Hand-over after the visit to the laser builder

They need a loader and unloader for 4000 x 2000 mm sheet, together with the shuttle table it serves, to stand in front of their fibre laser. They expect to sell 60 a year. Their customers are job shops that do their own repairs with a saw, a drill and a welding set.

Raw sheet is steel, stainless or aluminium, 1500 x 1000 to 4000 x 2000 mm and 0.8 to 25 mm thick, up to 1600 kg. It is often oily and sticks together, but only one sheet may reach the table. Two stocks must be at hand, each up to 5 t of full-size sheet. Packs come on 80 mm timbers, by crane or fork truck. Cut sheets, with the parts still tabbed in, go onto a pallet of 4100 x 2100 x 140 mm, which a truck takes from the side.

An exchange should take no more than two minutes. A sheet in the air must stay there if power or air fails. When the loader is idle, the slat bed must be open from above for a crane, and an operator must be able to step up to it.

The cell is 12.5 m long, 5.5 m wide and 3.2 m high, including everything that reaches out in work, except inside the laser. The floor allows 12 t for the machine without stock.

Fixed by the laser:
- slat tips 935 mm above the floor, slats at 66 mm pitch, as on the laser's own second cart
- tracks for 62.5 mm rollers, 2620 mm apart back to back, their middle 790 mm high
- a chain dog that takes the cart at the middle of its front and draws it 4800 mm in
- 400 V three-phase at 32 A, air at 6 bar, interlock and start signals

Slag and hot offcuts fall through the slats.

**Design reasoning**

**Raw sheet and cut sheet need different hands**

A full plate of 25 mm weighs 4 x 2 x 0.025 x 7850 = 1570 kg, so I work with 1600 kg, or 15.7 kN. Magnets would lift the steel but not the stainless or aluminium, so raw sheet goes on suction cups. A cut sheet is full of slits and won't hold vacuum, so it has to be carried from below. I therefore need two devices: a gripper and a pair of fork combs.

Forty-eight cups of 160 mm hold 1196 N each at 60 kPa, 57 kN together. All sheet sizes lie against one corner, and the cup grid is placed so that no cup straddles the edge of a stock size. Touch valves close the cups that hang over nothing. At that corner one more cup, of 125 mm so that it stays inside the sheet's edge, sits on a bell crank. A 50 mm cylinder pulls 990 N on a 170 mm lever and bends the sheet's corner up to let air in. A thickness sensor then checks for a double sheet.

The combs have 21 tines each, at 198 mm, which is three slat pitches. A 15.88 mm tine in a 63 mm gap has 23 mm free on each side. Each tine carries 374 N about 578 mm from its root: 216 N m on a 15.88 x 30 section, or 91 MPa.

**A portal that leaves the table free**

The simplest layout is a fixed gantry over stock and table, with about 10 m of track. It would stand over the slat bed for good and block the crane. Instead, a portal parks over a base beside the table and runs out 4900 mm. Its front wheels run on the table's own beams and its rear wheels on the base.

The forks must bring the cut sheet back while the portal stays out with the new one, so they hang in a trolley of their own. Its rear rollers run in the base. Its front rollers run in two rails that the portal pulls out behind it, like a drawer. At mid-travel a front roller puts about 8 kN on a 4.93 m span. Treated as a simple beam, that is 9.9 kN m, about 135 MPa and 20 mm of sag. Where the forks work over the table, the roller stands only 74 mm from the rail's welded end, so little of that sag remains.

With both cassettes full and the portal parked, a front wheel carries about 39 kN. Each of its two bearings then bends the 30 mm axle with 19.5 kN x 21.5 mm = 419 N m, or 158 MPa.

**Travel**

Portal, gripper and a full towed cassette come to an estimated 8.9 t. Starting at 0.3 m/s² takes 2.7 kN and rolling about 0.9 kN. A 2.2 kW motor on a 15:1 gearbox and a 54 mm pinion radius gives 3.8 kN at 0.54 m/s. A straight cross shaft at pinion height would lie in the forks' path. I put it 278 mm lower and bring the drive up by a 10B chain on each side. An overrun brings 1.3 kJ, plus 0.3 kJ from the drive. A pair of shock absorbers takes 2.2 kJ. The trolley uses the same gearmotor.

**2.4 tonnes on 4 mm rope**

Gripper and plate weigh about 2400 kg, or 23.5 kN. On four single ropes that is 5.9 kN each, against a breaking load of 10 kN for 4 mm rope, and 1460 N m at the drums. I reeve each rope in three strands. A strand then bears 2 kN, and the drums need about 510 N m, where a 3 kW motor at 67:1 gives 600. Lifting speed is 97 mm/s. The two hoist beams, open channels 180 x 200 x 8, see about 8.6 kN m each, or 57 MPa.

The cups have 1387 mm to go from their top position to a 3 mm sheet on the slats. The hoist does 1187 of its 1200 mm, and four 125 mm air cylinders do the other 200. They pull 27.5 kN upward. Downward they get only 0.5 bar, 2.5 kN, so they can't push the upper frame off its ropes.

The forks have a twin of this hoist, with 850 mm of stroke down to the pallet. One pinion between two racks opens both combs by 1050 mm. Its 7 kN stands against about 4.7 kN of friction under a full plate (0.3 x 15.7). Fixed stripper plates hold the sheet back as the tines withdraw.

**Two packs, one above the other**

Side by side, two packs would need another 4 m of floor. I stack the cassettes. The upper one stays in the bay. The lower one is pinned either to the rear stand or to the portal, which tows it out from under the other. The gap between them is 302 mm: 80 for timbers, 80 for 5 t of steel and 80 for the truck's lift leave 62. Two posts on the truck's side fold below the deck. The upper cassette is filled from above while the portal is out.

The lower cassette's front beam, 100 x 100 x 6, is loaded most, as the rear rollers stand further out. With the cassette's own weight its middle sees 15 x 1.30 - 6 x 0.97 - 6 x 0.485 = 10.8 kN m, about 170 MPa. Each front roller bears about 15 kN and is rated at 68 kN.

**Sixty a year, and repairable**

That number pays for no moulds or castings. The frames are sawn S355 tube and laser-cut plate, welded and painted, so a job shop can mend them with saw, drill and welding set; turned parts it replaces. Covers are laser-cut DC01 sheet, folded where needed. Shafts, wheels, drums and pins are turned from C45. Plates meet tubes on flat faces, and threads go into plate or tube walls thick enough for them. Gearmotors, racks, rollers, flange bearings, sheaves, cylinders and cups are bought. The laser's track sets the 62.5 mm roller, so I use it for the trolley and forks too. Shims under each stud set its side play: 0.5 mm, or 1.5 mm in the 5 m tracks.

Cables to portal and trolley run in two energy chains along the inside of the base's far side, and two hanging chains feed the gripper. Just behind the plug box, the laser's lines enter closed tubes under the table, safe from slag.

Assembly starts with the table, then the base. The portal rolls in from the table end. The trolley and both cassettes slide in from the rear, and the stand with the cabinet closes that end. The trolley's drive drops out downward through slots, and slats lift out singly.

**Against the brief**

- Sheet sizes and 1600 kg: met by calculation except in the slat combs, with the cups' hold to be tested. Plates narrower than 2000 mm hang off-centre: at 1500 x 1000 x 25 the outer one of nine cups sees about 570 N. That is 78% of the 730 N that a 125 mm cup holds, and I load no cup beyond half its hold. The 48 cups therefore measure 160 mm: 730 x (160/125)² = 1196 N, only 5% over twice 570, so their hold is to be tested with such a plate. At an even pitch one row would end just 5 mm inside a 1500 mm wide sheet, so it stands 20 mm further in. The slat combs' halves meet on the middle one of nine cross tubes; with eight, they would overhang there and yield under a full 25 mm plate. That plate puts 15.7 kN on 61 slats, 257 N each, and the middle comb bears 0.6 of it, 154 N every 66 mm. Over the 382 mm between two tubes this gives 2.33 x 382² / 24 = 14 N m, or 142 MPa in the 15 mm left below the slots. At the tubes' edges it is twice that, and with a slot just 7 mm inside each edge up to 284 MPa, over the 235 of their S235. The combs must go from 2.66 to 4.76 mm, for 159 MPa, and the slats' notches with them.
- One sheet at a time: peeler and sensor are there; to be tested on oily stock.
- Two stocks of 5 t: met for steel and stainless, missed for aluminium. 5 t of aluminium stands 231 mm high and fits in neither cassette; the lower one takes about 3 t of it. Is that enough for the laser builder? If not, the upper cassette must rise by 231 - 80 = 151 mm and the gripper by twice that. As the cell leaves only 300 mm, the 62 mm over the lower pack must shrink a little, and the hoist needs a longer stroke to reach the slats. The lower stock also costs an extra run out and back.
- Pallet: met, as its 4100 mm pass between legs 4525 mm apart. The stack can grow to about 270 mm before the opening near comb would meet the terminal box on the base.
- Two minutes: to be tested. Four runs take 36 s, forks 13 s, hoist 24 s and cup lift 8 s, 81 s in all, before acceleration and creep.
- Load held: spring brakes, check valves and a 100 l vacuum tank are fitted. The cups' valves must also stay open to the tank without current or air, which the parts list doesn't specify yet. The holding time is to be tested.
- Open slat bed and step: met for the bed, missed for the step. The parked portal ends over 200 mm before the slats, and a loose stair leads up to 850 mm. Steeper than 45°, it needs a handrail on each side, a hold on the table and, as the near comb opens over it, a switch that lets the loader run only with the stair put away. The comb passes only 45 mm above the top tread, so handrails would stand in its way. Still to be worked out are a place for the stair that both combs and the stop buttons leave free, and the switch there with its line to the stop circuit.
- Cell: met, at 10.95 m long, 4.71 m wide with stair and open forks, and 2.90 m high, of 12.5, 5.5 and 3.2 m.
- Mass: 10.5 t by estimate, within 12 t; to be weighed.
- Laser interfaces: met, with slat tips at 935 mm and 66 mm pitch, tracks 2620 mm apart and 790 mm high, a lug for the dog, 4800 mm of way, and plugs for power, air and signals. Supply is about 10 kW, or 14 A at unity power factor and 22 A at an inverter's usual 0.65, of 32 A.

Two more points stay open. The dipped tines pass only 5 mm above the table's rails, less the sag of the open combs, so the rails must be kept clean, the sag worked out before release and the gap tested; if too little is left, the rails must be lower. Loose parts narrower than the 182 mm between tines can fall through, so the installation plan must set the cell's light barrier round the trolley's whole way. Through the signal plug it stops the trolley when someone enters. How far out it must stand follows from the stopping time, which is to be measured.

The model below has neither the stair's handrails, hold and switch nor a higher upper cassette for aluminium. The stair, the slat combs, the cups' valves, the open fork combs' sag and the laser builder's answer on aluminium hold up its release.

design.py (build123d, millimetres) builds the pieces and their assembly, and ends with product, the parts list, where each made piece names the folder of its shop programs. Part 1 of 6:

FILE: design.py
"""Sheet loader and unloader for 4000 x 2000 mm, with two cassettes, at the shuttle table of a fibre laser.

x runs along the table from the parked portal's front face, y across from the middle, z up from the floor.
"""
import math
from collections import defaultdict, namedtuple
from contextlib import contextmanager
from functools import cache
from itertools import product as every

from build123d import *


# ---- Stock and standards
GAUGE, THIN, MEDIUM, FIRM, STOUT, HEAVY, THICK = 2.66, 4.76, 6.35, 7.94, 9.53, 12.7, 19.05  # sheet and plate
PITCH = {3: 0.5, 4: 0.7, 5: 0.8, 6: 1, 8: 1.25, 10: 1.5, 12: 1.75, 14: 2, 16: 2, 20: 2.5, 24: 3}  # ISO 261
SWITCH_D, SWITCH_PITCH = 12, 1  # barrel of a proximity switch, IEC 60947-5-2
CLEAR = {3: 3.2, 4: 4.5, 5: 5.5, 6: 6.6, 8: 9, 10: 11, 12: 13.5, 14: 15.5, 16: 17.5, 20: 22}  # ISO 273
HEXAGON = {4: (7, 2.8, 3.2), 5: (8, 3.5, 4.7), 6: (10, 4, 5.2), 8: (13, 5.3, 6.8), 10: (16, 6.4, 8.4), 12: (18, 7.5, 10.8), 14: (21, 8.8, 12.8), 16: (24, 10, 14.8), 20: (30, 12.5, 18)}  # flats, head, nut
SOCKET = {3: (5.5, 2.5), 4: (7, 3), 5: (8.5, 4), 6: (10, 5), 8: (13, 6), 10: (16, 8), 12: (18, 10), 14: (21, 12), 16: (24, 14), 20: (30, 17)}  # head, key
POINT = 0.3  # a drill's point, in diameters
SUNK_HEAD = 17.92  # ISO 10642 M8
WALL_SCREW = 5  # no larger than the tubes' walls are thick; every screw and nut goes in with threadlocker
PANEL_HOLE = 7  # in the long covers, whose screws stand up to 2.8 m apart on welded frames
Section = namedtuple("Section", "kind w h wall", defaults=(0, 0))  # w across, h high; a round's w is its diameter

# ---- Main sizes
HALF, INNER = 1450, 1330  # outer and inner faces of the side frames
SIDE_Y = (HALF + INNER) / 2
TABLE_X = 2330  # middle of the slat bed
TRAVEL, LIFT, CUP_LIFT, FORK_LIFT, FORK_OPEN, PEEL, LATCH_STROKE = 4900, 1200, 200, 850, 1050, 25, 25
BAY_X = TABLE_X - TRAVEL  # middle of the cassettes, and of gripper and forks when parked
DATUM = (2010, 1010)  # from that middle: the corner where every size of sheet lies, against the posts and under the peeler
PAD_D, PAD_H = 50, 15  # rubber stop pad
CABLE_HOLE, ARM_HOLE, POST_HOLE = 36, 34, 50
SLEEVE = Section("tube", 32, wall=7)  # welded through a tube that a bolt would crush

# ---- Shock absorbers at both ends of the portal's and the unloader's travel
# A working position lies at the end of their stroke, and is reached at creep speed. At full speed the portal with a full cassette
# brings 1.3 kJ and its drive 0.3 kJ more: a pair takes 2.2 kJ, with 13 kN each.
DAMPER_D, DAMPER_L, DAMPER_STROKE, DAMPER_FLANGE, DAMPER_SCREWS = 45, 130, 75, (70, 8), 54  # its collar stands as high as a stop pad
DAMPER_HEAD, DAMPER_PISTON, DAMPER_ROD = (35, 10), (30, 15), 14  # diameter, length

# ---- Guide channels and their combined rollers
# The channels are welded on in a gauge jig and straightened; the shims under each roller's stud then set its side play.
CHANNEL, CASSETTE_CHANNEL = Section("channel", 86, 36, 11.5), Section("channel", 117, 42, 14)
Roller = namedtuple("Roller", "d w stud hub channel kn")
ROLLER, CASSETTE_ROLLER = Roller(62.5, 20, 20, 45, CHANNEL, 31), Roller(88.4, 26, 24, 60, CASSETTE_CHANNEL, 68)  # a full cassette's 14.7 kN press its track with 715 MPa
ROLLER_GAP, SHIM, TRACK_SHIM, SIDE_PLAY = 9, 3, 2, 0.5  # the gap lies between a roller's seat and its channel; in the 5 m tracks a thinner pack leaves more play
ROLLER_REACH = CHANNEL.h + ROLLER_GAP  # from the seat to the channel's back
ROLLER_Y, CASSETTE_ROLLER_Y = INNER - ROLLER_REACH, INNER - CASSETTE_CHANNEL.h - ROLLER_GAP
ROLLER_PAD = 80
STOP, CASSETTE_STOP = Section("rect", 62, 24), Section("rect", 88, 24)
STOP_L, STOP_OFF, STOP_ACCESS = 30, 47, 32  # a channel stop's length, its middle from the roller's, and the way to its screw
CASSETTE_STOP_OFF, CASSETTE_STOP_SCREWS = 60, (-25, 25)

MODULE, TEETH = 3, 36
TOOTH, PINION_R = math.pi * MODULE, MODULE * TEETH / 2
RACK, RACK_HOLE, RACK_PLAY = 30, 11, 2  # square section; its screws from its back, and their play in a rack of 5 m
PINION_W, PINION_L, PINION_HUB, BACKLASH = 28, 50, 50, 0.2
FORK_PINION_L, FORK_PINION_HUB, SET_SCREW_Z = 90, 64, 36
SHAFT, FORK_SHAFT, HOIST_SHAFT = 30, 40, 50  # in H7 hubs; the first is bright bar, h9
SLIP = 0.06  # comes off the two larger shafts
KEY, FORK_KEY, HOIST_KEY = (8, 7, 40), (12, 8, 80), (14, 9, 160)  # DIN 6885 A: wide, high, long
KEYSEAT = {SHAFT: (KEY, 4, 3.3), FORK_SHAFT: (FORK_KEY, 5, 3.3), HOIST_SHAFT: (HOIST_KEY, 5.5, 3.8)}  # key, depth in shaft and in hub
SPIGOT, SPIGOT_PLAY, CROSS_PINS = 70, 0.5, (20, 50)  # a shaft's end in its torque tube, and the spring pins from that end
TORQUE_TUBE = {SHAFT: (Section("tube", 40, wall=5), 10), HOIST_SHAFT: (Section("tube", 64, wall=7), 16)}  # tube, pin
Unit = namedtuple("Unit", "bore side bolts bolt hole flange hub seat ring height")  # ISO 3228 flange bearings
UCF206, UCF210 = Unit(30, 108, 83, 10, 12, 14, 80, 62, 40, 40), Unit(50, 143, 111, 14, 16, 18, 112, 90, 62, 54)
UCFL206 = Unit(30, 148, 117, 14, 16, 13, 80, 62, 40, 40)
Gearmotor = namedtuple("Gearmotor", "unit r w neck offset d length kw rpm ratio")
TRAVEL_GM = Gearmotor(UCF206, 75, 100, 35, 0, 195, 230, 2.2, 1430, 15)  # IEC 100L
FORK_GM = Gearmotor(UCF206._replace(bore=FORK_SHAFT), 75, 100, 35, 0, 174, 200, 1.5, 1420, 40)  # IEC 90L
HOIST_GM = Gearmotor(UCF210, 90, 120, 66, -95, 130, 200, 3, 3000, 67)  # servo motor, frame 130; 600 N m at the drums
BELL, COWL_L, ROTOR_D, COLLAR = 25, 125, 30, 12

# ---- Base
BASE_BEAM, BASE_Z, BASE_X = Section("box", 120, 160, 8), 1340, (-5380, -175)
BASE_LOW, BASE_TOP = BASE_Z - BASE_BEAM.h / 2, BASE_Z + BASE_BEAM.h / 2
LEG, LEG_X, LEG_Z, LEG_BOLTS = Section("box", 120, 140, 6), (-5075, -410), 460, (500, 570)
INNER_LEG, INNER_LEG_TOP = Section("box", 100, 120, 6), 640  # it has 8 of play in the leg, and two bolts draw it against the outer wall
INNER_LEG_Y, FOOT_PLATE = HALF - LEG.wall - INNER_LEG.w / 2, (108, 128)
FOOT_D, FOOT_STUD, FOOT_Z = 130, 20, 50
LEG_FOOT = FOOT_Z + THICK
LOW_BEAM, LOW_BEAM_Z = Section("box", 120, 200, 5), 770
BAY = (LEG_X[0] + LEG.h / 2, LEG_X[1] - LEG.h / 2)
TIE, TIE_Z, TIE_BOLTS = Section("box", 100, 140, 5), 760, (-36, 36)
RAIL, BASE_RAIL = Section("rect", 60, 20), Section("rect", 60, 40)
TRACK_Z = (1335, 1436.5)  # the unloader's and the lower cassette's channels
RACK_BACK = TRACK_Z[0] - CHANNEL.w / 2
PINION_Z = RACK_BACK - RACK + MODULE - PINION_R
BASE_RACK_HOLES = [sum(BASE_X) / 2 + 600 * k for k in range(-4, 5)]
NOSE_HOLES = (-25, 40)  # shock absorber and home switch
SLING_HOLE = (235, -14, 40)  # from each end, from the middle, diameter
TYPE_PLATE, TYPE_PLATE_AT = (140, 125), (-645, 748)
TERMINAL_BOX, TERMINAL_BOX_AT, TERMINAL_BOX_SCREWS = (500, 230, 100), (-4510, 720), [(-262, 40), (262, 40)]
PALLET = (4100, 2100, 140)

# ---- Energy chains of unloader and portal, in a trough over the tray of their feeds
TROUGH, TRAY_Z, TROUGH_Z = Section("channel", 105, 50, 3), 680, 840
CHAIN_Y, CHAIN_X, CHAIN_FIXED = {"trolley": 1252, "carriage": 1302}, -5285, -2780  # lanes, moving ends, fixed ends
CHAIN_D, CHAIN_R, CHAIN_END, CHAIN_TONGUE, CHAIN_SCREWS = 40, 75, (44, 12), 38, [(26, -12), (26, 12)]  # end bracket: side, length
TROUGH_X, TROUGH_Y = (BASE_X[0] + 5, CHAIN_FIXED + CHAIN_TONGUE), INNER - TROUGH.w / 2
CHAIN_LOW = TROUGH_Z + TROUGH.wall + CHAIN_END[0] / 2
CHAIN_HIGH = CHAIN_LOW + 2 * CHAIN_R
DROP_ARM, DROP_Z, DROP_SCREWS = Section("box", 40, 40, 3), CHAIN_HIGH + CHAIN_END[0] / 2 + MEDIUM, (38, 62)

# ---- Travel drive
DRIVE_X, DRIVE_Y, DRIVE_PLATE_Z = -255, 1335, 878
CHAIN_PITCH, CHAIN_ROLLER, SPROCKET_TEETH, CHAIN_LINKS = 15.875, 10.16, 15, 50  # ISO 606 10B-1
SPROCKET_R = CHAIN_PITCH / 2 / math.sin(math.pi / SPROCKET_TEETH)
CHAIN_SPAN = (CHAIN_LINKS - SPROCKET_TEETH) / 2 * CHAIN_PITCH
CROSS_Z, SPROCKET_Y, SPROCKET_L, SPROCKET_W = PINION_Z - CHAIN_SPAN, 1439, 40, 9
TENSIONER_Z, TENSIONER_SCREWS, CHAIN_PLATE = PINION_Z - CHAIN_SPAN / 2, (-42, 42), 14  # the last: height of the chain's links
CROSS_STUB_L, TROLLEY_STUB_L = 330, 610
COVER_W, COVER_Z, COVER_SCREWS = 168, (875, 1250), (1020, 1115)
SUPPORT_X, SUPPORT_BOLTS, SUPPORT_BLOCK = -200, (1090, 1140), Section("rect", 50, 35)  # a roller under each slide rail, beside its pinion
SUPPORT_Y = DRIVE_Y - SUPPORT_BLOCK.h - THICK

# ---- Portal
POST, POST_Z, POST_TOP = Section("box", 120, 150, 6), 897, 2575
WHEEL_D, WHEEL_FLANGE, WHEEL_W, WHEEL_GROOVE = 120, 132, 96, 64
BEARING, BEARING_PRESS = (30, 62, 25), 0.04  # in a P7 seat
TABLE_TOP = 870
FRONT_AXLE = (-POST.h / 2, TABLE_TOP + RAIL.h + WHEEL_D / 2)
REAR_AXLE = (-5242, BASE_TOP + BASE_RAIL.h + WHEEL_D / 2)
AXLE_HEAD = (42, 6)
LEAN, REAR_POST_Z = 9, (1498, 2590)
REAR_BEAM, SIDE_BEAM = Section("box", 140, 160, 6), Section("box", 120, 140, 5)
SIDE_BEAM_Z = POST_TOP - SIDE_BEAM.h / 2
GUARD_BEAM, GUARD_BEAM_Z, MULLION = Section("box", 120, 120, 5), (1560, 1985), Section("box", 120, 60, 4)
GUARD_Z, GUARD_PITCH, MESH, MESH_WEB, MESH_ROWS = (1480, 2050), 1245, 50, 6, 6
GUARD_SEAMS = [-POST.h - GUARD_PITCH * k for k in range(4)]
GUARD_SCREWS = sorted([x - 45 for x in GUARD_SEAMS] + [x + 45 for x in GUARD_SEAMS[1:]] + [-5010])
GUARD_SCREW_Z, FRONT_SCREWS = (1530, 2010), (-55, 55)
FRONT_BEAM, FRONT_BEAM_Z = Section("box", 150, 250, 6), 1330
FRONT_TOP = FRONT_BEAM_Z + FRONT_BEAM.h / 2
KICK_SCREWS, KICK_POST_SCREWS = [(y, z) for y in (-1270, 0, 1270) for z in (-85, 85)], (-105, -35, 35, 105)
HOIST_POST, HOIST_Y, HOIST_Z, POST_HOLE_Z = Section("box", 180, 150, 6), 710, 2660, 2300
HEAD_BEAM, HEAD_BEAM_Z = Section("box", 80, 160, 5), 2490
SLIDE_RAIL, SLIDE_RAIL_Z, SLIDE_RAIL_X = Section("box", 60, 120, 6), 1322, -5240
SLIDE_Y = ROLLER_Y - SLIDE_RAIL.w  # its inner face
RAIL_FLANGE, RAIL_FLANGE_T = (150, 240), 15.88  # it takes a rail's moment into the front beam's top and bottom walls
SLIDE_RAIL_L = -POST.h - RAIL_FLANGE_T - SLIDE_RAIL_X
TAIL_X, DROP_X = -5190, -5205  # the rail's roller and its cable arm
RAIL_RACK_HOLES = [(SLIDE_RAIL_X - POST.h) / 2 + 290 * k for k in range(-8, 9)]
RAIL_Y, SUPPORT_Z = SLIDE_Y + SLIDE_RAIL.w / 2, SLIDE_RAIL_Z - (SLIDE_RAIL.h + ROLLER.d) / 2
CASSETTE_Z, CASSETTE_TRACK_Z, CASSETTE_TRACK_X = (1565, 1997), (1605, 1997), -5480  # at full travel 170 of track lie behind the top cassette's rollers

# ---- Hoist of the gripper; the forks have one like it
HOIST_BEAM, HOIST_FRONT = Section("channel", 180, 200, 8), -190
DRUM_X, DRUM_Z, DRUM_D, DRUM_FLANGE, DRUM_L, DRUM_LANE = -90, 2760, 120, 150, 178, (7, 81)  # a rope's lane from the drum's middle
# Four ropes, each in three strands: over a sheave, down round one on the load, over another, and down to its terminal. A strand bears 2 kN of its 10.
ROPE, STRANDS, REEVING_EFFICIENCY = 4, 3, 0.96
SHEAVE_R, SHEAVE_W, SHEAVE_Z, SHEAVE_PIN, GUARD_W, LANE, LUG_REACH = 55, 22, 2765, 25, 26, 35, 66
SHEAVE_ROOM = HOIST_BEAM.w - 2 * HOIST_BEAM.wall
ROPES = [(BAY_X + end * 975, end * LANE) for end in (1, -1)]  # the front and the rear rope of a beam: x of the middle strand, lane
WRAPS, FORK_WRAPS, FIRST_TURN = 12.5, 9.5, 56.5  # three turns stay on the drum at full stroke; the first from the drum's middle
ROPE_CLAMP_AT, ROPE_CLAMP_GROOVE, ROPE_CLAMP_H = 73, 63, 10  # a clamp's screw and its groove from the drum's middle
ROPE_HOLE, NUT_ACCESS = 16, 28
CHEEK_X, CHEEK_Z, DRUM_COVER_Z = -290, (2580, 2860), (2620, 2830)
HOIST_STUB_L = 550
HOIST_END = HOIST_Y + HOIST_BEAM.w / 2 + THICK + UCF210.height + 2
LID_X, LID_SCREWS, LID_SCREW_Z = (-4985, -2635), (150, 1170, 2190), 2845
LID_L, LID_H = 2340, 32
LIFT_PAD_X, LIFT_SWITCH_X = (-4300, -900), -1000
GUIDE_Y, GUIDE_Z, GUIDE_ROLLERS = 736, (1150, 2650), (2420, 2600)
GUIDE_X = -POST.h - CHANNEL.w / 2

# ---- Cup lift: at each corner a cylinder and a column side by side
STATION, LIFT_GAP, COLUMN_OFF = 1560, 45, 160
COLUMN_D, BUSH, HOUSING = 50, (66, 70), (80, 80, 120, 16, 98)  # bush: outside, long; housing: body, high, flange, thick, screws
CYLINDER_BORE, CYLINDER_SIDE, CYLINDER_SCREWS, CYLINDER_DEAD, ROD_D, ROD_END = 125, 134, 110, 81, 32, 5
FLOATING_D, COLUMN_HOLE = 48, 62  # floating joints and self-aligning bushes let one end of the cup frame lead without binding
SADDLE, SADDLE_X = Section("box", 50, 80, 5), 105
CUP_CYLINDER_Y = 370

# ---- Gripper
MAIN_BEAM, MAIN_Z, MAIN_X = Section("box", 180, 100, 5), 2595, (-4750, -305)
CUP_BEAM, CUP_BEAM_Y, CUP_BEAM_Z, CUP_BEAM_L = Section("box", 60, 100, 4), 970, 2480, 4100
CUP_BAR, CUP_BAR_Z, CUP_CROSS = Section("box", 60, 60, 6), 2470, Section("box", 80, 60, 5)
CUP_HALF = CUP_BEAM_Y - CUP_BEAM.w / 2
CUP_X, CUP_Y = [BAY_X + 480 * (k - 3.5) for k in range(8)], [-675, -385, -135, 135, 405, 675]  # no cup straddles the edge of a stock size
CUP_D, CUP_H, STEM_H, CUP_THREAD, CUP_BOSS = 160, 55, 44, 16, Section("round", 28)
CUP_TOP, STEM_Z = CUP_BAR_Z + CUP_BAR.h / 2, CUP_BAR_Z - CUP_BAR.h / 2 - CUP_THREAD
MAIN_DECK = CUP_TOP + THICK + LIFT_GAP
DECK_X, DECK_Y, TANK_X = (-790, -340), (-60, 500), (BAY_X - 800, BAY_X + 800)
DECK_WINDOW = (-746, 220, 30, 240)  # for the vacuum hoses
DECK_TOP = MAIN_DECK + SADDLE.h + MEDIUM
HOOD_TOP, HOOD_SCREWS = 2870, (0, 440)
PUMP_AT, PUMP_SCREWS, VALVES_AT, VALVE_SCREWS = (-490, 220), (190, 200), (-690, 220), (-130, 130)
TANK_D, TANK_L, TANK_SCREW_Y, GAUGE_X, GAUGE_SCREWS = 240, 2400, 150, -1300, (-22, 22)
FIELD_BOX, FIELD_BOX_Y, FIELD_SCREWS = (170, 60, 26), -40, (-75, 75)  # on the front cup cross
CUP_BEAM_HOLES = [x + k for x in CUP_X for k in (-60, 60)]
IO_BOX, IO_BOX_Y, IO_SCREWS, BOARD, BOARD_HOLES = (300, 130, 70), -340, (-125, 125), (100, 70, 1.6), (90, 60)
PEEL_X, PEEL_Y, PEEL_Z = CUP_X[-1] + 120, DATUM[1] - 120, 2375  # the crank's pivot lies close over the sheet, so that its cup doesn't slide
PEEL_ARM, PEEL_LEVER, PEEL_BLOCK, PEEL_BLOCK_H = 130, (85, 170), Section("rect", 30, 30), 44  # from the pivot to the cup, and to the rod's pin
PEEL_PIN, LUG_GAP, PEEL_STROKE = 12, 20, 80
PEEL_CUP_D = 125  # a cup as large as the others would reach the sheet's edge and the post there
PEEL_SPAN = PEEL_X + PEEL_LEVER[0] - BAY_X - STATION

# ---- Unloader
TROLLEY_BEAM, TROLLEY_Z, TROLLEY_FRONT = Section("box", 100, 160, 6), 1360, -175
TROLLEY_Y = SLIDE_Y - ROLLER_REACH - THICK - TROLLEY_BEAM.w / 2
TROLLEY_CROSS, TROLLEY_CROSS_Z, TROLLEY_X = Section("box", 100, 80, 6), 1340, (-5320, -240)  # its rear and front rollers
TROLLEY_REAR = TROLLEY_X[0] + TROLLEY_CROSS.w / 2
TROLLEY_DECK = TROLLEY_Z - TROLLEY_BEAM.h / 2
TORQUE_Y, TROLLEY_DROP_X, TROLLEY_OUTLET = -945, -5240, -5180
WINCH_X, WINCH_Z, WINCH_BEAM, WINCH_BEAM_Z, WINCH_GAP = -4700, 1360, Section("box", 100, 120, 6), 1350, 100  # the gap lies between shaft and beam
FORK_ROPES, FORK_SHEAVE_Z = [(BAY_X + end * STATION, end * LANE) for end in (1, -1)], 1385
FORK_BAY = (-245, 135)  # between a station's two saddles
DOCK_Y, DOCK_D, DOCK_L, DOCK_CONE, DOCK_PLAY = 900, 40, 240, 45, 2  # pins that steady the forks while they travel and dip into the slats
FUNNEL_D, FUNNEL_MOUTH, FUNNEL_H = 140, 130, 55  # it catches a pin that swings 60 off its place
DOCK_PAD, DOCK_SWITCH = (0, 1035), (-70, 1030)
FORK_CROSS, FORK_SIDE = Section("box", 80, 120, 6), Section("box", 80, 50, 4)
FORK_TOP = TROLLEY_DECK - PAD_H - FORK_SIDE.h
ARM_Z, FORK_HALF, STRIPPER_L = FORK_TOP - FORK_CROSS.h / 2, 1090, 3990
ARM_BACK = FORK_CROSS.w / 2 + THICK + ROLLER_REACH  # from a cross tube's middle
RACK_ARM = PINION_R - MODULE + RACK
ARM_ROLLERS, ARM_Y = (-1000, -60), (-1105, 1085)
ARM_STOPS = (ARM_ROLLERS[0] - STOP_OFF, ARM_ROLLERS[1] + STOP_OFF + FORK_OPEN)
FORK_RACK_Y, FORK_RACK_TEETH, FORK_RACK_HOLES = -8 * TOOTH, 123, (0, 300, 600, 900)
TINE_BEAM, TINE_BEAM_L, ARM_BEAM, ARM_BEAM_L = Section("box", 80, 70, 5), 4100, Section("box", 60, 90, 5), 3760
ARM_BRACKET, ARM_BRACKET_BOLTS, ARM_BEAM_HOLES = (190, 70), [(-70, -15), (0, 15), (70, -15)], [(x, z) for x in (160, 240) for z in (-16, 16)]
TINE_TOP, TINE_L, TINE_T, TINE_H, TINE_TIP, TINES = ARM_Z - ARM_BEAM.h / 2 - TINE_BEAM.h, 1120, 15.88, 30, 14, 21

# ---- Cassettes, rear stand, latches
RIB, RIB_Y, POCKET, POCKET_X = Section("box", 60, 130, 5), [485 * k for k in range(-2, 3)], Section("box", 350, 130, 6), 1275
SPLICE_LAP = 65  # plates with the pocket's window carry each rib across the pockets
AXLE_BEAM, CASSETTE_HALF, CASSETTE_W = Section("box", 100, 100, 6), 2110, RIB_Y[-1] + RIB.w / 2
AXLE_X = (BAY_X - CASSETTE_HALF - AXLE_BEAM.w / 2, BAY_X + CASSETTE_HALF + AXLE_BEAM.w / 2)
WINDOW, LOCATOR_X, LOCATOR_D, LOCATOR_H, BOSS_X = (280, 68), 1840, 30, 240, 1730
CLAMP, CLAMP_L, CLAMP_SCREWS = Section("rect", 50, 80), 100, (-20, 20)
END_LOCATOR_H, END_LOCATOR_RIBS = 180, RIB_Y[-2:]  # lower than the side posts, as the lifted sheet passes over them
# With the portal out, a fork truck sets a pack on its bearers into the lower cassette from the near side, where the two posts fold
# below the deck and leave 302 of height for bearers, pack and lift of 80 each. The top cassette is filled from above.
FOLDING_POST, FOLDING_PIVOT, FOLDING_TAIL, FOLDING_STOP = Section("rect", 30, 30), 45, 45, 8  # pivot over the cassette's middle; stop screw
BEARER, BEARER_X = (80, 2000, 80), [900 * k for k in range(-2, 3)]
CASSETTE_ROLLER_X = -5130
STAND_X, STAND_Y, STAND_TOP, TAIL_BOLTS = -5460, 1219, 2700, (-40, 40)
STAND_FACE, SEAT, SEAT_END = STAND_X + POST.h / 2, Section("box", 120, 120, 8), AXLE_X[0] + 60
STAND_DAMPER, STAND_PAD, STAND_SWITCH = (10, TROLLEY_CROSS_Z), (35, CASSETTE_Z[0]), (-38, TROLLEY_CROSS_Z)
BUTTON_HOLE, BUTTON_BRACKET, STAND_BUTTON = 22.5, 80, (40, 1100)
REAR_WALL_SCREWS, STAND_HOLE = (2150, 2640), 1200
LATCH_Y, LATCH_Z, LATCH_OFF, LATCH_PIN, LATCH_PIN_L = -950, 1625, 100, 25, 104
LATCH_BLOCK, LATCH_BLOCK_H, LATCH_SCREWS, LATCH_BODY = Section("rect", 70, 70), 90, 46.5, 70  # 60 of the pin stay in the block when it is out
LATCH_BEAM, LATCH_SEAT = Section("box", 80, 80, 5), LATCH_Z - THICK
STAND_Z = (TIE_Z, LATCH_SEAT - GUARD_BEAM.h / 2, 2640)
LATCH_X = (AXLE_X[0] - LATCH_OFF, AXLE_X[1] + LATCH_OFF)
CABINET, CABINET_Y, CABINET_Z, CABINET_SCREWS = (900, 1200, 300), 680, 2100, (-380, 380)
CABINET_PAD, AIR_Y, AIR_SCREWS = 60, 100, (-35, 35)
RESISTOR, RESISTOR_Y, RESISTOR_SCREWS = (400, 120, 100), (-150, -700), (-212, 212)  # on the stand's top beam, in open air and out of reach
PANEL_UNITS = {  # on the cabinet's plate: size, and where each stands
    "Inverter": ((90, 260, 190), [(110 * k - 320, 300) for k in range(5)]), "Power supply": ((115, 215, 50), [(280, 300)]),
    "Safety controller": ((220, 120, 110), [(-250, -20)]), "Contactor": ((70, 120, 110), [(-85, -20), (0, -20)]),
    "Motor protector": ((45, 120, 90), [(80, -20)]), "Fuse block": ((70, 120, 70), [(165, -20)]),
    "Circuit breaker": ((110, 120, 80), [(280, -20)]), "Terminal strip": ((600, 90, 50), [(0, -300)])}

# ---- Shuttle table
TABLE_BEAM, SILL, TABLE_POST, TABLE_LEG = Section("box", 120, 160, 6), Section("box", 120, 80, 4), Section("box", 120, 100, 5), Section("box", 100, 100, 5)
TABLE_Y, SILL_Z, TABLE_ENDS = 1370, 260, (-150, TRAVEL + PAD_H - THICK)
TABLE_BEAM_Z, TABLE_FACE = TABLE_TOP - TABLE_BEAM.h / 2, TABLE_Y + TABLE_BEAM.w / 2
TABLE_CROSS, TABLE_LEG_Y = Section("box", 100, 200, 6), 900
END_STOP_Z, END_STOP_BOLTS, END_STOP_HOLES, END_STOP_RIB = (-78, 310), (56, 96), (200, 280), 70
DUCT, DUCT_Y, DUCT_END, CROSS_DUCT_Z, CROSS_DUCT_HALF = Section("box", 80, 60, 3), -1230, 3880, 270, 1130  # closed against slag and offcuts
PANEL_L, PANEL_Z = (TABLE_ENDS[1] - TABLE_ENDS[0]) / 3, (302, 868)
PANEL_EDGE, PANEL_LOW = 25, 400  # where its screws stand
PANEL_SCREWS = (PANEL_EDGE - PANEL_L / 2, PANEL_L / 2 - PANEL_EDGE)
TABLE_POSTS = [TABLE_ENDS[0] + PANEL_L * k + inset for k, inset in enumerate((2 * PANEL_EDGE, 0, 0, -2 * PANEL_EDGE))]
TABLE_BUTTON = (PANEL_L / 2 - 140, 640)  # an emergency stop at each corner of the table
PANEL_X = [TABLE_ENDS[0] + PANEL_L * (k + 0.5) for k in range(3)]
CART_BEAM, CART_CROSS, CART_HALF, CART_WHEELS = Section("box", 80, 140, 5), Section("box", 80, 80, 4), 2070, (-1800, 1800)
CART_Y = TABLE_Y - TABLE_BEAM.w / 2 - ROLLER_REACH - THICK - CART_BEAM.w / 2
CART_Z, CART_CROSS_Z, COMB_Y = 800, 780, (-950, 0, 950)
SLAT_T, SLAT_PITCH, SLATS, SLAT_L, SLAT_Z, SLAT_TOOTH = 3.04, 66, 62, 2100, (835, 935), (70, 22)
TINE_PITCH, CART_OUT = 3 * SLAT_PITCH, 4800
SLAT_TAIL, SLAT_NOTCH = (1160, 890), 10
SHEET = (4000, 1800, 3)
SHEET_AT = (TABLE_X + DATUM[0] - SHEET[0] / 2, DATUM[1] - SHEET[1] / 2)
PLUG_BOX, PLUG_BOX_X, PLUG_BOX_Z, PLUG_LID_H = (900, 410, 130), 3795, 415, 45
PLUG_X, BLANK_X, PLUG_Z, KNOB_AT = (3945, 4135, 4260), (4008, 4068, 4198), 615, (4100, 765)
PLUG_SCREWS, PLUG_CUTOUT = (32, 103), (35, 82)  # size 16B heavy-duty connector
GLAND_HOLE, GLAND_Y, EARTH_AT, FLOOR_UP, FLOOR_SCREWS = 28, 87, (3860, 60), 8, (-400, 400)  # in the plug box's floor, from its face
STAIR_X, STAIR_W, STAIR_TOP, STAIR_FOOT, STAIR_SLOPE = 370, 585, 850, -2470, 41
STRINGER, STAIR_LEG, STAIR_SIDE, TREAD = Section("box", 40, 120, 3), Section("box", 40, 40, 3), Section("box", 40, 140, 3), (230, 30)
STAIR_BACK, STAIR_LEG_Y, STAIR_BAR = -1440, -1635, (-1640, 745)

X, Y, Z, BACK, NEAR, DOWN = (1, 0, 0), (0, 1, 0), (0, 0, 1), (-1, 0, 0), (0, -1, 0), (0, 0, -1)
SIDES = (-1, 1)
ON, UNDER = (Align.CENTER, Align.CENTER, Align.MIN), (Align.CENTER, Align.CENTER, Align.MAX)
CUT = Mode.SUBTRACT


# ======== Ways of building that many pieces share

def at(x, y, z, up=Z, along=None):
    """A place whose own z points along up, and whose own x along along."""
    return Location(Plane((x, y, z), x_dir=along or (Y if abs(up[0]) > 0.9 else X), z_dir=up))


def square(side, other=None):
    return [(a * side / 2, b * (other or side) / 2) for a, b in every(SIDES, SIDES)]


def bend_radius(t):
    return t


def tan(degrees):
    return math.tan(math.radians(degrees))


def cos(degrees):
    return math.cos(math.radians(degrees))


def post_x(z, face=0):
    """The leaning rear post at height z: its middle, or with face=1 its front."""
    return REAR_AXLE[0] + (z - REAR_AXLE[1]) * tan(LEAN) + face * POST.h / 2 / cos(LEAN)


def tap(place, d, depth):
    """A blind thread, drilled three pitches deeper."""
    core, deep = round(d - PITCH[d], 1), depth + 3 * PITCH[d]
    with Locations(place):
        Cylinder(d / 2, depth, align=UNDER, mode=CUT)
        Cylinder(core / 2, deep, align=UNDER, mode=CUT)
        with Locations((0, 0, -deep)):
            Cone(0, core / 2, POINT * core, align=UNDER, mode=CUT)


def bar(section, length, holes=(), bevels=(0, 0), taps=(), sunk=()):
    """A sawn length along x. A hole is (wall, x, across, d): through one wall ("+Y", "-Z", ...) or right through ("Y", "Z")."""
    kind, w, h, wall = section
    extra = h * any(bevels)
    with BuildPart() as piece:
        with BuildSketch(Plane.YZ.offset(-extra)):
            if kind == "box":
                RectangleRounded(w, h, 2 * wall)
                RectangleRounded(w - 2 * wall, h - 2 * wall, wall, mode=CUT)
            elif kind == "channel":
                Rectangle(w, h, align=(Align.CENTER, Align.MIN))
                with Locations((0, wall)):
                    Rectangle(w - 2 * wall, h, align=(Align.CENTER, Align.MIN), mode=CUT)
            elif kind == "rect":
                Rectangle(w, h)
            else:
                Circle(w / 2)
                if wall:
                    Circle(w / 2 - wall, mode=CUT)
        extrude(amount=length + 2 * extra)
        if extra:
            split(bisect_by=Plane((0, 0, 0), z_dir=(1, 0, -tan(bevels[0]))))
            split(bisect_by=Plane((length, 0, 0), z_dir=(-1, 0, tan(bevels[1]))))
        for face, x, across, d in holes:
            out = {"+": 1, "-": -1}.get(face[0], 0)
            y, z = out * (w - wall) / 2, wall / 2 if kind == "channel" else out * (h - wall) / 2
            with Locations(at(x, y, across, Y) if face[-1] == "Y" else at(x, across, z)):
                Cylinder(d / 2, 2 * wall if out else 2 * max(w, h), mode=CUT)
        for place, d, depth in taps:
            tap(place, d, depth)
        for x in sunk:
            with Locations((x, 0, wall)):
                CounterSinkHole(CLEAR[8] / 2, SUNK_HEAD / 2, counter_sink_angle=90)
    return piece.part


def bored(part, d):
    """A sawn length with a hole along it."""
    with BuildPart() as piece:
        add(part)
        with Locations(at(0, 0, 0, X)):
            Cylinder(d / 2, part.bounding_box().size.X, align=ON, mode=CUT)
    return piece.part


def plate(t, outline, holes=(), windows=(), notches=(), taps=(), corner=0):
    """A flat piece on z = 0. outline: corner points, or (width, height) about the origin. Holes are (x, y, d), windows and notches (x, y, w, h)."""
    with BuildPart() as piece:
        with BuildSketch() as sketch:
            if len(outline) == 2:
                Rectangle(*outline)
            else:
                turn = sum(a[0] * b[1] - b[0] * a[1] for a, b in zip(outline, outline[1:] + outline[:1]))
                Polygon(*outline[::1 if turn > 0 else -1], align=None)
            if corner:
                fillet(sketch.vertices(), corner)
            openings = defaultdict(list)
            for x, y, *size in (*holes, *windows, *notches):
                openings[tuple(size)].append((x, y))
            for size, spots in openings.items():
                with Locations(*spots):
                    Circle(size[0] / 2, mode=CUT) if len(size) == 1 else Rectangle(*size, mode=CUT)
        extrude(amount=t)
        for place, d, depth in taps:
            tap(place, d, depth)
    return piece.part


def tray(length, width, height, holes=(), flange_holes=(), windows=(), t=GAUGE):
    """Sheet folded to a U along x: the web on z = 0, with holes (x, y, d) and windows (x, y, w, h), and two flanges, with holes (x, z, d)."""
    r = bend_radius(t)
    with BuildPart() as piece:
        with BuildSketch(Plane.YZ):
            with Locations((0, height)):
                RectangleRounded(width, 2 * height, r + t)
                RectangleRounded(width - 2 * t, 2 * (height - t), r, mode=CUT)
            Rectangle(width, 2 * height, mode=Mode.INTERSECT)
        extrude(amount=length)
        for size in {d for _, _, d in holes}:
            with Locations(*[(x, y) for x, y, d in holes if d == size]):
                Cylinder(size / 2, 3 * t, mode=CUT)
        for x, y, w, h in windows:
            with Locations((x, y)):
                Box(w, h, 3 * t, mode=CUT)
        for x, z, d in flange_holes:
            with Locations(at(x, 0, z, Y)):
                Cylinder(d / 2, 2 * width, mode=CUT)
    return piece.part


def cap(section, t=THIN, holes=()):
    """The plate that closes a tube's end."""
    return plate(t, (section.w - 4, section.h - 4), holes, corner=max(2 * section.wall - 2, t / 2))


def turned(profile, taps=(), holes=(), keyway=0, seats=(), pins=()):
    """A piece turned about z from its half section (r, z). Keyway (by its bore) and keyseats (d, z) look along +x; pins are cross holes (z, d)."""
    with BuildPart() as piece:
        with BuildSketch(Plane.XZ):
            Polygon(*profile, align=None)
        revolve(axis=Axis.Z)
        for place, d, depth in taps:
            tap(place, d, depth)
        for place, d, depth in holes:
            with Locations(place):
                Cylinder(d / 2, depth, align=UNDER, mode=CUT)
        if keyway:
            cut_keyway(keyway)
        for d, z in seats:
            (w, h, length), deep, _ = KEYSEAT[d]
            with BuildSketch(Plane((d / 2 - deep, 0, z), x_dir=Z, z_dir=X)):
                SlotOverall(length, w)
            extrude(amount=h, mode=CUT)
        for z, d in pins:
            with Locations(at(0, 0, z, X)):
                Cylinder(d / 2, 200, mode=CUT)
    return piece.part


def cut_keyway(bore):
    (w, _, _), _, deep = KEYSEAT[bore]
    Box(bore / 2 + deep, w, 600, align=(Align.MIN, Align.CENTER, Align.CENTER), mode=CUT)


def pin_profile(d, length):
    """A plain round with both ends chamfered."""
    return [(0, 0), (d / 2 - 1, 0), (d / 2, 1), (d / 2, length - 1), (d / 2 - 1, length), (0, length)]


def ring(bore, outside, z0, z1):
    return turned([(bore / 2, z0), (outside / 2, z0), (outside / 2, z1), (bore / 2, z1)])


def mesh(x, columns):
    """A guard's field of square openings, about x."""
    return [(x + MESH * (i - (columns - 1) / 2), sum(GUARD_Z) / 2 + MESH * (j - (MESH_ROWS - 1) / 2), MESH - MESH_WEB, MESH - MESH_WEB)
            for i in range(columns) for j in range(MESH_ROWS)]


def damper_holes(x, y):
    return [(x, y, DAMPER_D + 1)] + [(x + a, y + b, 6) for a, b in square(DAMPER_SCREWS)]


def reeving(x, way):
    """Where the three sheaves and the terminal of a rope stand, whose middle strand hangs at x and which comes along way."""
    return [x + way * k * SHEAVE_R for k in (-3, -1, 1, 2)]


def frame(x0, x1, y0, y1):
    return [(x0, y0), (x1, y0), (x1, y1), (x0, y1)]


# ======== Pieces that several assemblies share

def make_roller_pad():
    return plate(THICK, (ROLLER_PAD, ROLLER_PAD), [(0, 0, ROLLER.stud)], corner=10)


def make_channel_stop():
    return bar(STOP, STOP_L, [("Z", STOP_L / 2, 0, 12)])


def make_cassette_stop():
    return bar(CASSETTE_STOP, STOP_L, [("Z", STOP_L / 2, y, 12) for y in CASSETTE_STOP_SCREWS])


def make_foot_plate():
    return plate(THICK, FOOT_PLATE, [(0, 0, FOOT_STUD)], corner=12)


def make_bolt_sleeve(length):
    return bar(SLEEVE, length)


def make_post_cap():
    return cap(POST)


def chain_bracket(back, lane):
    """From under a drop arm back and across to its energy chain's end."""
    half, screws = CHAIN_END[0] / 2, [(back + x, lane + y, WALL_SCREW) for x, y in CHAIN_SCREWS]
    outline = [(-half, -half), (half, -half), (half, half), (back + CHAIN_TONGUE, lane + half), (back, lane + half), (back, lane - half), (-half, lane - half)]
    return plate(MEDIUM, outline, [(0, 0, ARM_HOLE), *screws], corner=4)


def make_portal_chain_bracket():
    return chain_bracket(CHAIN_X - DROP_X, CHAIN_Y["carriage"] - RAIL_Y)


def make_trolley_chain_bracket():
    return chain_bracket(CHAIN_X - TROLLEY_DROP_X, CHAIN_Y["trolley"] - TROLLEY_Y)


def make_drop_arm():
    return bar(DROP_ARM, SLIDE_RAIL_Z - SLIDE_RAIL.h / 2 - MEDIUM - DROP_Z)


def make_drop_flange():
    return plate(MEDIUM, frame(-28, DROP_SCREWS[1] + 12, -27, 27), [(0, 0, ARM_HOLE)] + [(x, 0, CLEAR[6]) for x in DROP_SCREWS], corner=5)


PINION, FORK_PINION = (SHAFT, PINION_HUB, PINION_L), (FORK_SHAFT, FORK_PINION_HUB, FORK_PINION_L)


def pinion_profile(shaft, hub_d, length):
    tip, hub, bore = PINION_R + MODULE, hub_d / 2, shaft / 2
    return [(bore + 0.5, 0), (tip - 1, 0), (tip, 1), (tip, PINION_W - 1), (tip - 1, PINION_W), (hub, PINION_W), (hub, length - 1), (hub - 1, length),
            (bore + 0.5, length), (bore, length - 0.5), (bore, 0.5)]


def spur_pinion(shaft, hub_d, length):
    base, root, tip = PINION_R * cos(20), PINION_R - 1.25 * MODULE, PINION_R + MODULE + 0.2
    involute = lambda r: math.tan(math.acos(min(base / r, 1))) - math.acos(min(base / r, 1))
    half_gap = lambda r: (TOOTH / 2 + BACKLASH) / (2 * PINION_R) + involute(r) - involute(PINION_R)
    flank = lambda r, s: (r * math.cos(half_gap(r)), s * r * math.sin(half_gap(r)))
    with BuildSketch() as gap:
        with BuildLine():
            for s in SIDES:
                ThreePointArc(flank(root + 1, s), flank(PINION_R, s), flank(tip, s))
                Line(flank(root + 1, s), (root, s * 1.35))
            Line((root, -1.35), (root, 1.35))
            Polyline(flank(tip, -1), (tip + 1, 0), flank(tip, 1))
        make_face()
    with BuildPart() as pinion:
        with BuildSketch(Plane.XZ):
            Polygon(*pinion_profile(shaft, hub_d, length), align=None)
        revolve(axis=Axis.Z)
        with BuildSketch():
            with PolarLocations(0, TEETH, 180 / TEETH):
                add(gap.sketch)
        extrude(amount=PINION_W, mode=CUT)
        cut_keyway(shaft)
        with Locations(at(0, hub_d / 2, SET_SCREW_Z, Y)):
            Cylinder(3, hub_d / 2, align=UNDER, mode=CUT)
    return pinion.part


def make_pinion():
    return spur_pinion(*PINION)


def make_fork_pinion():
    return spur_pinion(*FORK_PINION)


def stub_profile(d, length, slip=0):
    """A stub shaft; its far end is eased to enter the torque tube."""
    r, seat = (d - SPIGOT_PLAY) / 2, (d - slip) / 2
    return [(0, 0), (d / 2 - 1, 0), (seat, 1), (seat, length - SPIGOT), (r, length - SPIGOT + 1), (r, length - 1), (r - 1, length), (0, length)]


def stub_shaft(d, length, seats, taps=(), slip=0):
    return turned(stub_profile(d, length, slip), taps, seats=[(d, z) for z in seats], pins=[(length - z, TORQUE_TUBE[d][1]) for z in CROSS_PINS])


def torque_tube(d, end, stub):
    """Joins two stubs whose outer ends lie at y = -end and +end."""
    (section, pin), length = TORQUE_TUBE[d], 2 * (end - stub + SPIGOT - 2)
    return bar(section, length, [("Z", x, 0, pin) for z in CROSS_PINS for x in (SPIGOT - 2 - z, length - SPIGOT + 2 + z)])


def bearing_plate(top, bolt_hole, holes=()):
    """A plate with a slot from its lower edge for the unloader's shaft, and holes for the flange that carries it."""
    low, slot = PINION_Z - 60, PINION_HUB + 4
    bolts = [(a, PINION_Z + b, bolt_hole) for a, b in square(UCF206.bolts)]
    return plate(THICK, frame(-58, 58, low, top), [*bolts, (0, PINION_Z, slot), *holes], notches=[(0, low, slot, 2 * (PINION_Z - low))], corner=8)


# ======== Base

def make_base_beam():
    length, (end, low, d) = BASE_X[1] - BASE_X[0], SLING_HOLE
    racks = [("-Y", x - BASE_X[0], RACK_BACK - RACK_HOLE - BASE_Z, 8) for x in BASE_RACK_HOLES]
    return bar(BASE_BEAM, length, racks + [("+Y", x, low, d) for x in (end, length - end)])


def make_base_nose():
    return cap(BASE_BEAM, STOUT, [*damper_holes(0, NOSE_HOLES[0]), (0, NOSE_HOLES[1], SWITCH_D)])


def make_base_tail():
    return cap(BASE_BEAM, THICK, [(0, z, 16) for z in TAIL_BOLTS] + [(0, 0, 20)])


def make_leg():
    return bar(LEG, BASE_LOW - LEG_Z, [("+Y", z - LEG_Z, 0, CLEAR[16]) for z in LEG_BOLTS] + [("Y", TIE_Z + k - LEG_Z, 0, SLEEVE.w) for k in TIE_BOLTS])


def make_inner_leg():
    return bar(INNER_LEG, INNER_LEG_TOP - LEG_FOOT, [("+Y", z - LEG_FOOT, 0, CLEAR[16]) for z in LEG_BOLTS] + [("Z", 70, 0, 50)])


def make_leg_nut_plate():
    return plate(THICK, frame(-35, 35, LEG_BOLTS[0] - 30, INNER_LEG_TOP - 10), [(0, z, 16) for z in LEG_BOLTS], corner=8)


def make_foot_bracket():
    return plate(STOUT, [(0, 0), (130, 0), (130, 30), (30, 70), (30, 180), (0, 180)], corner=4)


def make_low_beam():
    box = [("-Y", TERMINAL_BOX_AT[0] + x - BAY[0], TERMINAL_BOX_AT[1] + z - LOW_BEAM_Z, WALL_SCREW) for x, z in TERMINAL_BOX_SCREWS]
    return bar(LOW_BEAM, BAY[1] - BAY[0], box)


def make_tie():
    return bar(TIE, 2 * (INNER - THICK))


def make_tie_plate():
    return plate(THICK, (TIE.w + 16, TIE.h + 16), [(0, z, 16) for z in TIE_BOLTS], corner=10)


def make_base_rail():
    return bar(BASE_RAIL, BASE_X[1] - BASE_X[0])


def make_base_channel():
    return bar(CHANNEL, BASE_X[1] - BASE_X[0])


def make_base_track():
    return bar(CASSETTE_CHANNEL, BASE_X[1] - BASE_X[0])


def make_cable_tray():
    return bar(TROUGH, BAY[1] - BAY[0] - 40)


def make_chain_trough():
    ends = [("-Z", CHAIN_FIXED + x - TROUGH_X[0], lane + y - TROUGH_Y, CLEAR[WALL_SCREW]) for lane in CHAIN_Y.values() for x, y in CHAIN_SCREWS]
    return bar(TROUGH, TROUGH_X[1] - TROUGH_X[0], ends)


def make_drive_plate():
    half = COVER_W / 2 - GAUGE
    holes = [(0, z, 44) for z in (PINION_Z, CROSS_Z)] + [(a, CROSS_Z + b, CLEAR[10]) for a, b in square(UCF206.bolts)]
    holes += [(s * UCFL206.bolts / 2, z, d) for s in SIDES for z, d in ((PINION_Z, CLEAR[UCFL206.bolt]), (CROSS_Z, UCFL206.bolt))]
    holes += [(SUPPORT_X - DRIVE_X, z, 16) for z in SUPPORT_BOLTS] + [(0, TENSIONER_Z + z, 8) for z in TENSIONER_SCREWS]
    return plate(THICK, frame(-half, half, DRIVE_PLATE_Z, BASE_LOW), holes, taps=[(at(half, z, THICK / 2, X), WALL_SCREW, 10) for z in COVER_SCREWS])


SUPPORT_Z0 = SUPPORT_BOLTS[0] - 20


def make_support_block():
    return bar(SUPPORT_BLOCK, sum(SUPPORT_BOLTS) - 2 * SUPPORT_Z0, [("Z", z - SUPPORT_Z0, 0, CLEAR[16]) for z in SUPPORT_BOLTS])


def make_support_plate():
    """The play of its bolts sets the rack's height over the pinion."""
    return plate(THICK, frame(-28, 28, SUPPORT_Z0, SUPPORT_Z + 26), [(0, z, CLEAR[16]) for z in SUPPORT_BOLTS] + [(0, SUPPORT_Z, ROLLER.stud)], corner=6)


def make_chain_cover():
    depth = HALF - DRIVE_Y
    return tray(COVER_Z[1] - COVER_Z[0], COVER_W, depth, [(CROSS_Z - COVER_Z[0], 0, 34)], [(z - COVER_Z[0], depth - THICK / 2, CLEAR[WALL_SCREW]) for z in COVER_SCREWS])


def make_cover_floor():
    return plate(GAUGE, frame(GAUGE - COVER_W / 2, COVER_W / 2 - GAUGE, GAUGE, HALF - DRIVE_Y), corner=4)


TRAVEL_PINION_Y = SLIDE_Y - RACK + 1
PINION_SHAFT_SEATS = (SPROCKET_L / 2 + 4, SPROCKET_Y - TRAVEL_PINION_Y - PINION_L / 2)
CROSS_STUB_SEATS = (SPROCKET_L / 2 + 4, SPROCKET_Y - DRIVE_Y + TRAVEL_GM.neck + TRAVEL_GM.w / 2)


def pinion_shaft_profile():
    return pin_profile(SHAFT, SPROCKET_Y - TRAVEL_PINION_Y)


def make_pinion_shaft():
    return turned(pinion_shaft_profile(), seats=[(SHAFT, z) for z in PINION_SHAFT_SEATS])


def make_cross_stub():
    return stub_shaft(SHAFT, CROSS_STUB_L, CROSS_STUB_SEATS, [(at(0, 0, 0, DOWN), 12, 24)])


def make_cross_tube():
    return torque_tube(SHAFT, SPROCKET_Y, CROSS_STUB_L)


# ======== Portal

def make_front_post():
    screws = [("-Z", FRONT_BEAM_Z + z - POST_Z, 0, WALL_SCREW) for z in KICK_POST_SCREWS]
    return bar(POST, POST_TOP - POST_Z, [("Y", FRONT_AXLE[1] - POST_Z, 0, BEARING[0] + 0.5), *screws])


def make_rear_post():
    return bar(POST, (REAR_POST_Z[1] - REAR_POST_Z[0]) / cos(LEAN), [("Y", (REAR_AXLE[1] - REAR_POST_Z[0]) / cos(LEAN), 0, BEARING[0] + 0.5)], (-LEAN, -LEAN))


def make_rear_beam():
    return bar(REAR_BEAM, 2 * (HALF - THIN))


def make_rear_beam_cap():
    return cap(REAR_BEAM)


def make_rear_beam_strap():
    return plate(STOUT, (HOIST_BEAM.w + 20, REAR_BEAM.h - 30), corner=8)


def make_side_beam():
    return bar(SIDE_BEAM, -POST.h - post_x(SIDE_BEAM_Z, 1), bevels=(LEAN, 0))


def guard_beam(level, side):
    z, start = GUARD_BEAM_Z[level], post_x(GUARD_BEAM_Z[level], 1)
    screws = [("+Y" if side > 0 else "-Y", x - start, GUARD_SCREW_Z[level] - z, WALL_SCREW) for x in GUARD_SCREWS]
    stop = [] if level else [("Y", AXLE_X[1] + CASSETTE_STOP_OFF - start, CASSETTE_TRACK_Z[0] + CASSETTE_STOP_SCREWS[0] - z, STOP_ACCESS)]
    return bar(GUARD_BEAM, -POST.h - start, screws + stop, (LEAN, 0))


def make_lower_guard_beam_near():
    return guard_beam(0, -1)


def make_lower_guard_beam_far():
    return guard_beam(0, 1)


def make_upper_guard_beam_near():
    return guard_beam(1, -1)


def make_upper_guard_beam_far():
    return guard_beam(1, 1)


def make_mullion():
    return bar(MULLION, GUARD_BEAM_Z[1] - GUARD_BEAM_Z[0] - GUARD_BEAM.h)


def make_front_gusset():
    return plate(MEDIUM, [(-45, 2550), (-360, 2550), (-360, 2440), (-175, 2240), (-45, 2240)], corner=10)


def make_rear_gusset():
    return plate(MEDIUM, [(post_x(2550), 2550), (-4810, 2550), (-4810, 2440), (-4990, 2250), (post_x(2250), 2250)], corner=10)


def make_rear_knee():
    return plate(MEDIUM, [(0, 0), (-220, 0), (-220, -15), (-20, -190), (0, -190)])


def make_front_beam():
    """Behind the kick plate, a draw hole faces each corner that the cables turn."""
    level = SLIDE_RAIL_Z - FRONT_BEAM_Z
    cables = [("+Y", INNER + RAIL_Y, level, CABLE_HOLE)] + [("+Z", INNER + s * HOIST_Y, 0, CABLE_HOLE) for s in SIDES]
    cables += [("-Y", INNER + y, level, POST_HOLE) for y in (-HOIST_Y, HOIST_Y, RAIL_Y)]
    return bar(FRONT_BEAM, 2 * INNER, cables + [("-Y", INNER + y, z, WALL_SCREW) for y, z in KICK_SCREWS])


KICK_HOLES = KICK_SCREWS + [(s * SIDE_Y, z) for s in SIDES for z in KICK_POST_SCREWS]


def make_kick_plate():
    return plate(GAUGE, (2 * (HALF - 2 * POST.wall), FRONT_BEAM.h - 4), [(y, z, PANEL_HOLE) for y, z in KICK_HOLES], corner=4)


def make_hoist_post():
    screws = [("-Z", z - FRONT_TOP, y, WALL_SCREW) for z in GUARD_SCREW_Z for y in FRONT_SCREWS]
    return bar(HOIST_POST, HOIST_Z - FRONT_TOP, screws + [("Y", POST_HOLE_Z - FRONT_TOP, 0, POST_HOLE)])

def make_head_beam():
    return bar(HEAD_BEAM, 2 * HOIST_Y - HOIST_POST.w)


def make_head_strut():
    return bar(HEAD_BEAM, INNER - HOIST_Y - HOIST_POST.w / 2)


def make_side_guard():
    holes = [(x - GUARD_SEAMS[0], z, PANEL_HOLE) for x in GUARD_SCREWS[-2:] for z in GUARD_SCREW_Z]
    return plate(GAUGE, frame(2 - GUARD_PITCH, -2, *GUARD_Z), holes, mesh(-GUARD_PITCH / 2, 23), corner=4)


def make_rear_guard():
    front = GUARD_SEAMS[-1] - 2
    outline = [(post_x(GUARD_Z[0], 1) + 2, GUARD_Z[0]), (front, GUARD_Z[0]), (front, GUARD_Z[1]), (post_x(GUARD_Z[1], 1) + 2, GUARD_Z[1])]
    return plate(GAUGE, outline, [(x, z, PANEL_HOLE) for x in GUARD_SCREWS[:2] for z in GUARD_SCREW_Z], mesh(front - 595, 22), corner=4)


def make_front_guard():
    holes = [(s * HOIST_Y + y, z, PANEL_HOLE) for s in SIDES for y in FRONT_SCREWS for z in GUARD_SCREW_Z]
    return plate(GAUGE, frame(2 - INNER, INNER - 2, *GUARD_Z), holes, mesh(-1035, 9) + mesh(0, 24) + mesh(1035, 9), corner=4)


def slide_rail(side):
    inner, outer = ("-Y", "+Y")[::side]
    holes = [(inner, x - SLIDE_RAIL_X, RACK_BACK - RACK_HOLE - SLIDE_RAIL_Z, 6) for x in RAIL_RACK_HOLES]
    holes += [(outer, TAIL_X - SLIDE_RAIL_X, TRACK_Z[0] - SLIDE_RAIL_Z, CLEAR[20])]
    if side > 0:
        holes += [("-Z", DROP_X - SLIDE_RAIL_X + x, 0, 6 if x else ARM_HOLE) for x in (0, *DROP_SCREWS)]
    return bar(SLIDE_RAIL, SLIDE_RAIL_L, holes)


def make_slide_rail_near():
    return slide_rail(-1)


def make_slide_rail_far():
    return slide_rail(1)


def make_rail_plug():
    return plate(THICK, (2 * (TAIL_X - SLIDE_RAIL_X), 56), [(0, 0, ROLLER.stud)])


def make_rail_flange():
    """Its hole lets the cables through, and clears the lip of their grommet."""
    return plate(RAIL_FLANGE_T, RAIL_FLANGE, [(0, SLIDE_RAIL_Z - FRONT_BEAM_Z, CABLE_HOLE + 10)], corner=10)


def make_slide_channel():
    return bar(CHANNEL, SLIDE_RAIL_L)


def make_cassette_channel():
    return bar(CASSETTE_CHANNEL, -POST.h - 100 - CASSETTE_TRACK_X, [("-Z", AXLE_X[1] + CASSETTE_STOP_OFF - CASSETTE_TRACK_X, y, CLEAR[12]) for y in CASSETTE_STOP_SCREWS])


def make_guide_channel():
    return bar(CHANNEL, GUIDE_Z[1] - GUIDE_Z[0], [("-Z", GUIDE_ROLLERS[0] - LIFT - STOP_OFF - GUIDE_Z[0], 0, CLEAR[12])])


def wheel_profile():
    """Two flanges that straddle the rail, and a bearing's seat from each side."""
    flange, tread, seat, half, groove = WHEEL_FLANGE / 2, WHEEL_D / 2, (BEARING[1] - BEARING_PRESS) / 2, WHEEL_W / 2, WHEEL_GROOVE / 2
    side = [(tread, groove), (flange, groove), (flange, half - 1), (flange - 1, half), (seat + 0.5, half), (seat, half - 0.5), (seat, half - BEARING[2]), (seat - 5, half - BEARING[2])]
    return side + [(r, -z) for r, z in reversed(side)]


def make_wheel():
    return turned(wheel_profile())


def axle_profile():
    (d, head), r = AXLE_HEAD, BEARING[0] / 2
    return [(0, -head), (d / 2 - 1, -head), (d / 2, 1 - head), (d / 2, 0), (r, 0), (r, POST.w - 1), (r - 1, POST.w), (0, POST.w)]


def make_axle():
    return turned(axle_profile(), taps=[(at(0, 0, POST.w), 12, 24)])


WHEEL_SPACER = Section("tube", 39, wall=4)


def make_wheel_spacer():
    return bar(WHEEL_SPACER, (POST.w - WHEEL_W) / 2 - POST.wall)


END_WASHER, FORK_WASHER = AXLE_HEAD[0], FORK_SHAFT + 14


def washer_profile(d):
    bore, r = CLEAR[12] / 2, d / 2
    return [(bore, 0), (r, 0), (r, THIN - 1), (r - 1, THIN), (bore, THIN)]


def make_end_washer():
    return turned(washer_profile(END_WASHER))


def make_fork_washer():
    return turned(washer_profile(FORK_WASHER))


# ======== Hoist

HOIST_REAR = post_x(REAR_POST_Z[1]) + REAR_BEAM.w / 2 + STOUT
SHEAVE_SPACER, PIN_HEAD = Section("tube", 32, wall=3), (36, 6)
HOIST_SEATS = (HOIST_END - HOIST_Y, HOIST_END - HOIST_Y + HOIST_BEAM.w / 2 + THICK + 110)
SHEAVE_HOLE, DRUM_SCREW = SHEAVE_PIN + 0.5, at(0, DRUM_FLANGE / 2, 0, Y)
SPACER_L = [(SHEAVE_ROOM - GUARD_W) / 2 + s * LANE for s in SIDES]
BLOCK_GRIP = GUARD_W + 2 * STOUT  # over the two lugs of a sheave on the load


def make_hoist_beam():
    holes = [("Y", pin - HOIST_REAR, SHEAVE_Z - HOIST_Z, SHEAVE_HOLE) for x, _ in ROPES for pin in reeving(x, -1)[::2]]
    holes += [("-Z", x + 2 * k * SHEAVE_R - HOIST_REAR, lane, ROPE_HOLE) for x, lane in ROPES for k in (-1, 0, 1)]
    holes += [("Y", start + x - HOIST_REAR, LID_SCREW_Z - HOIST_Z, WALL_SCREW) for start in LID_X for x in LID_SCREWS]
    holes += [("-Z", x - HOIST_REAR, 0, 10) for x in LIFT_PAD_X] + [("-Z", LIFT_SWITCH_X - HOIST_REAR, 0, SWITCH_D)]
    return bar(HOIST_BEAM, HOIST_FRONT - HOIST_REAR, holes)


def make_hoist_tail():
    return plate(STOUT, (HOIST_BEAM.w + 20, HOIST_BEAM.h + 50), corner=8)


def make_hoist_lid():
    return tray(LID_L, HOIST_BEAM.w + 2 * GAUGE, LID_H, flange_holes=[(x, LID_H - 10, PANEL_HOLE) for x in LID_SCREWS])


SHAFT_SLOT = HOIST_SHAFT + 6


def cheek_holes(x, z):
    return [(x + a, z + b, UCF210.bolt) for a, b in square(UCF210.bolts)] + [(x, z, SHAFT_SLOT)]


def make_cheek():
    outline = [(0, CHEEK_Z[0]), (0, CHEEK_Z[1]), (CHEEK_X, CHEEK_Z[1]), (CHEEK_X, HOIST_Z), (-POST.h, CHEEK_Z[0])]
    return plate(THICK, outline, cheek_holes(DRUM_X, DRUM_Z), notches=[(0, DRUM_Z, -2 * DRUM_X, SHAFT_SLOT)], taps=[(at(0, z, THICK / 2, X), WALL_SCREW, 10) for z in DRUM_COVER_Z])


def make_drum_cover():
    half = HOIST_BEAM.w / 2 + THICK
    return plate(GAUGE, frame(-half, half, *CHEEK_Z), [(s * (half - THICK / 2), z, CLEAR[WALL_SCREW]) for s in SIDES for z in DRUM_COVER_Z], corner=4)
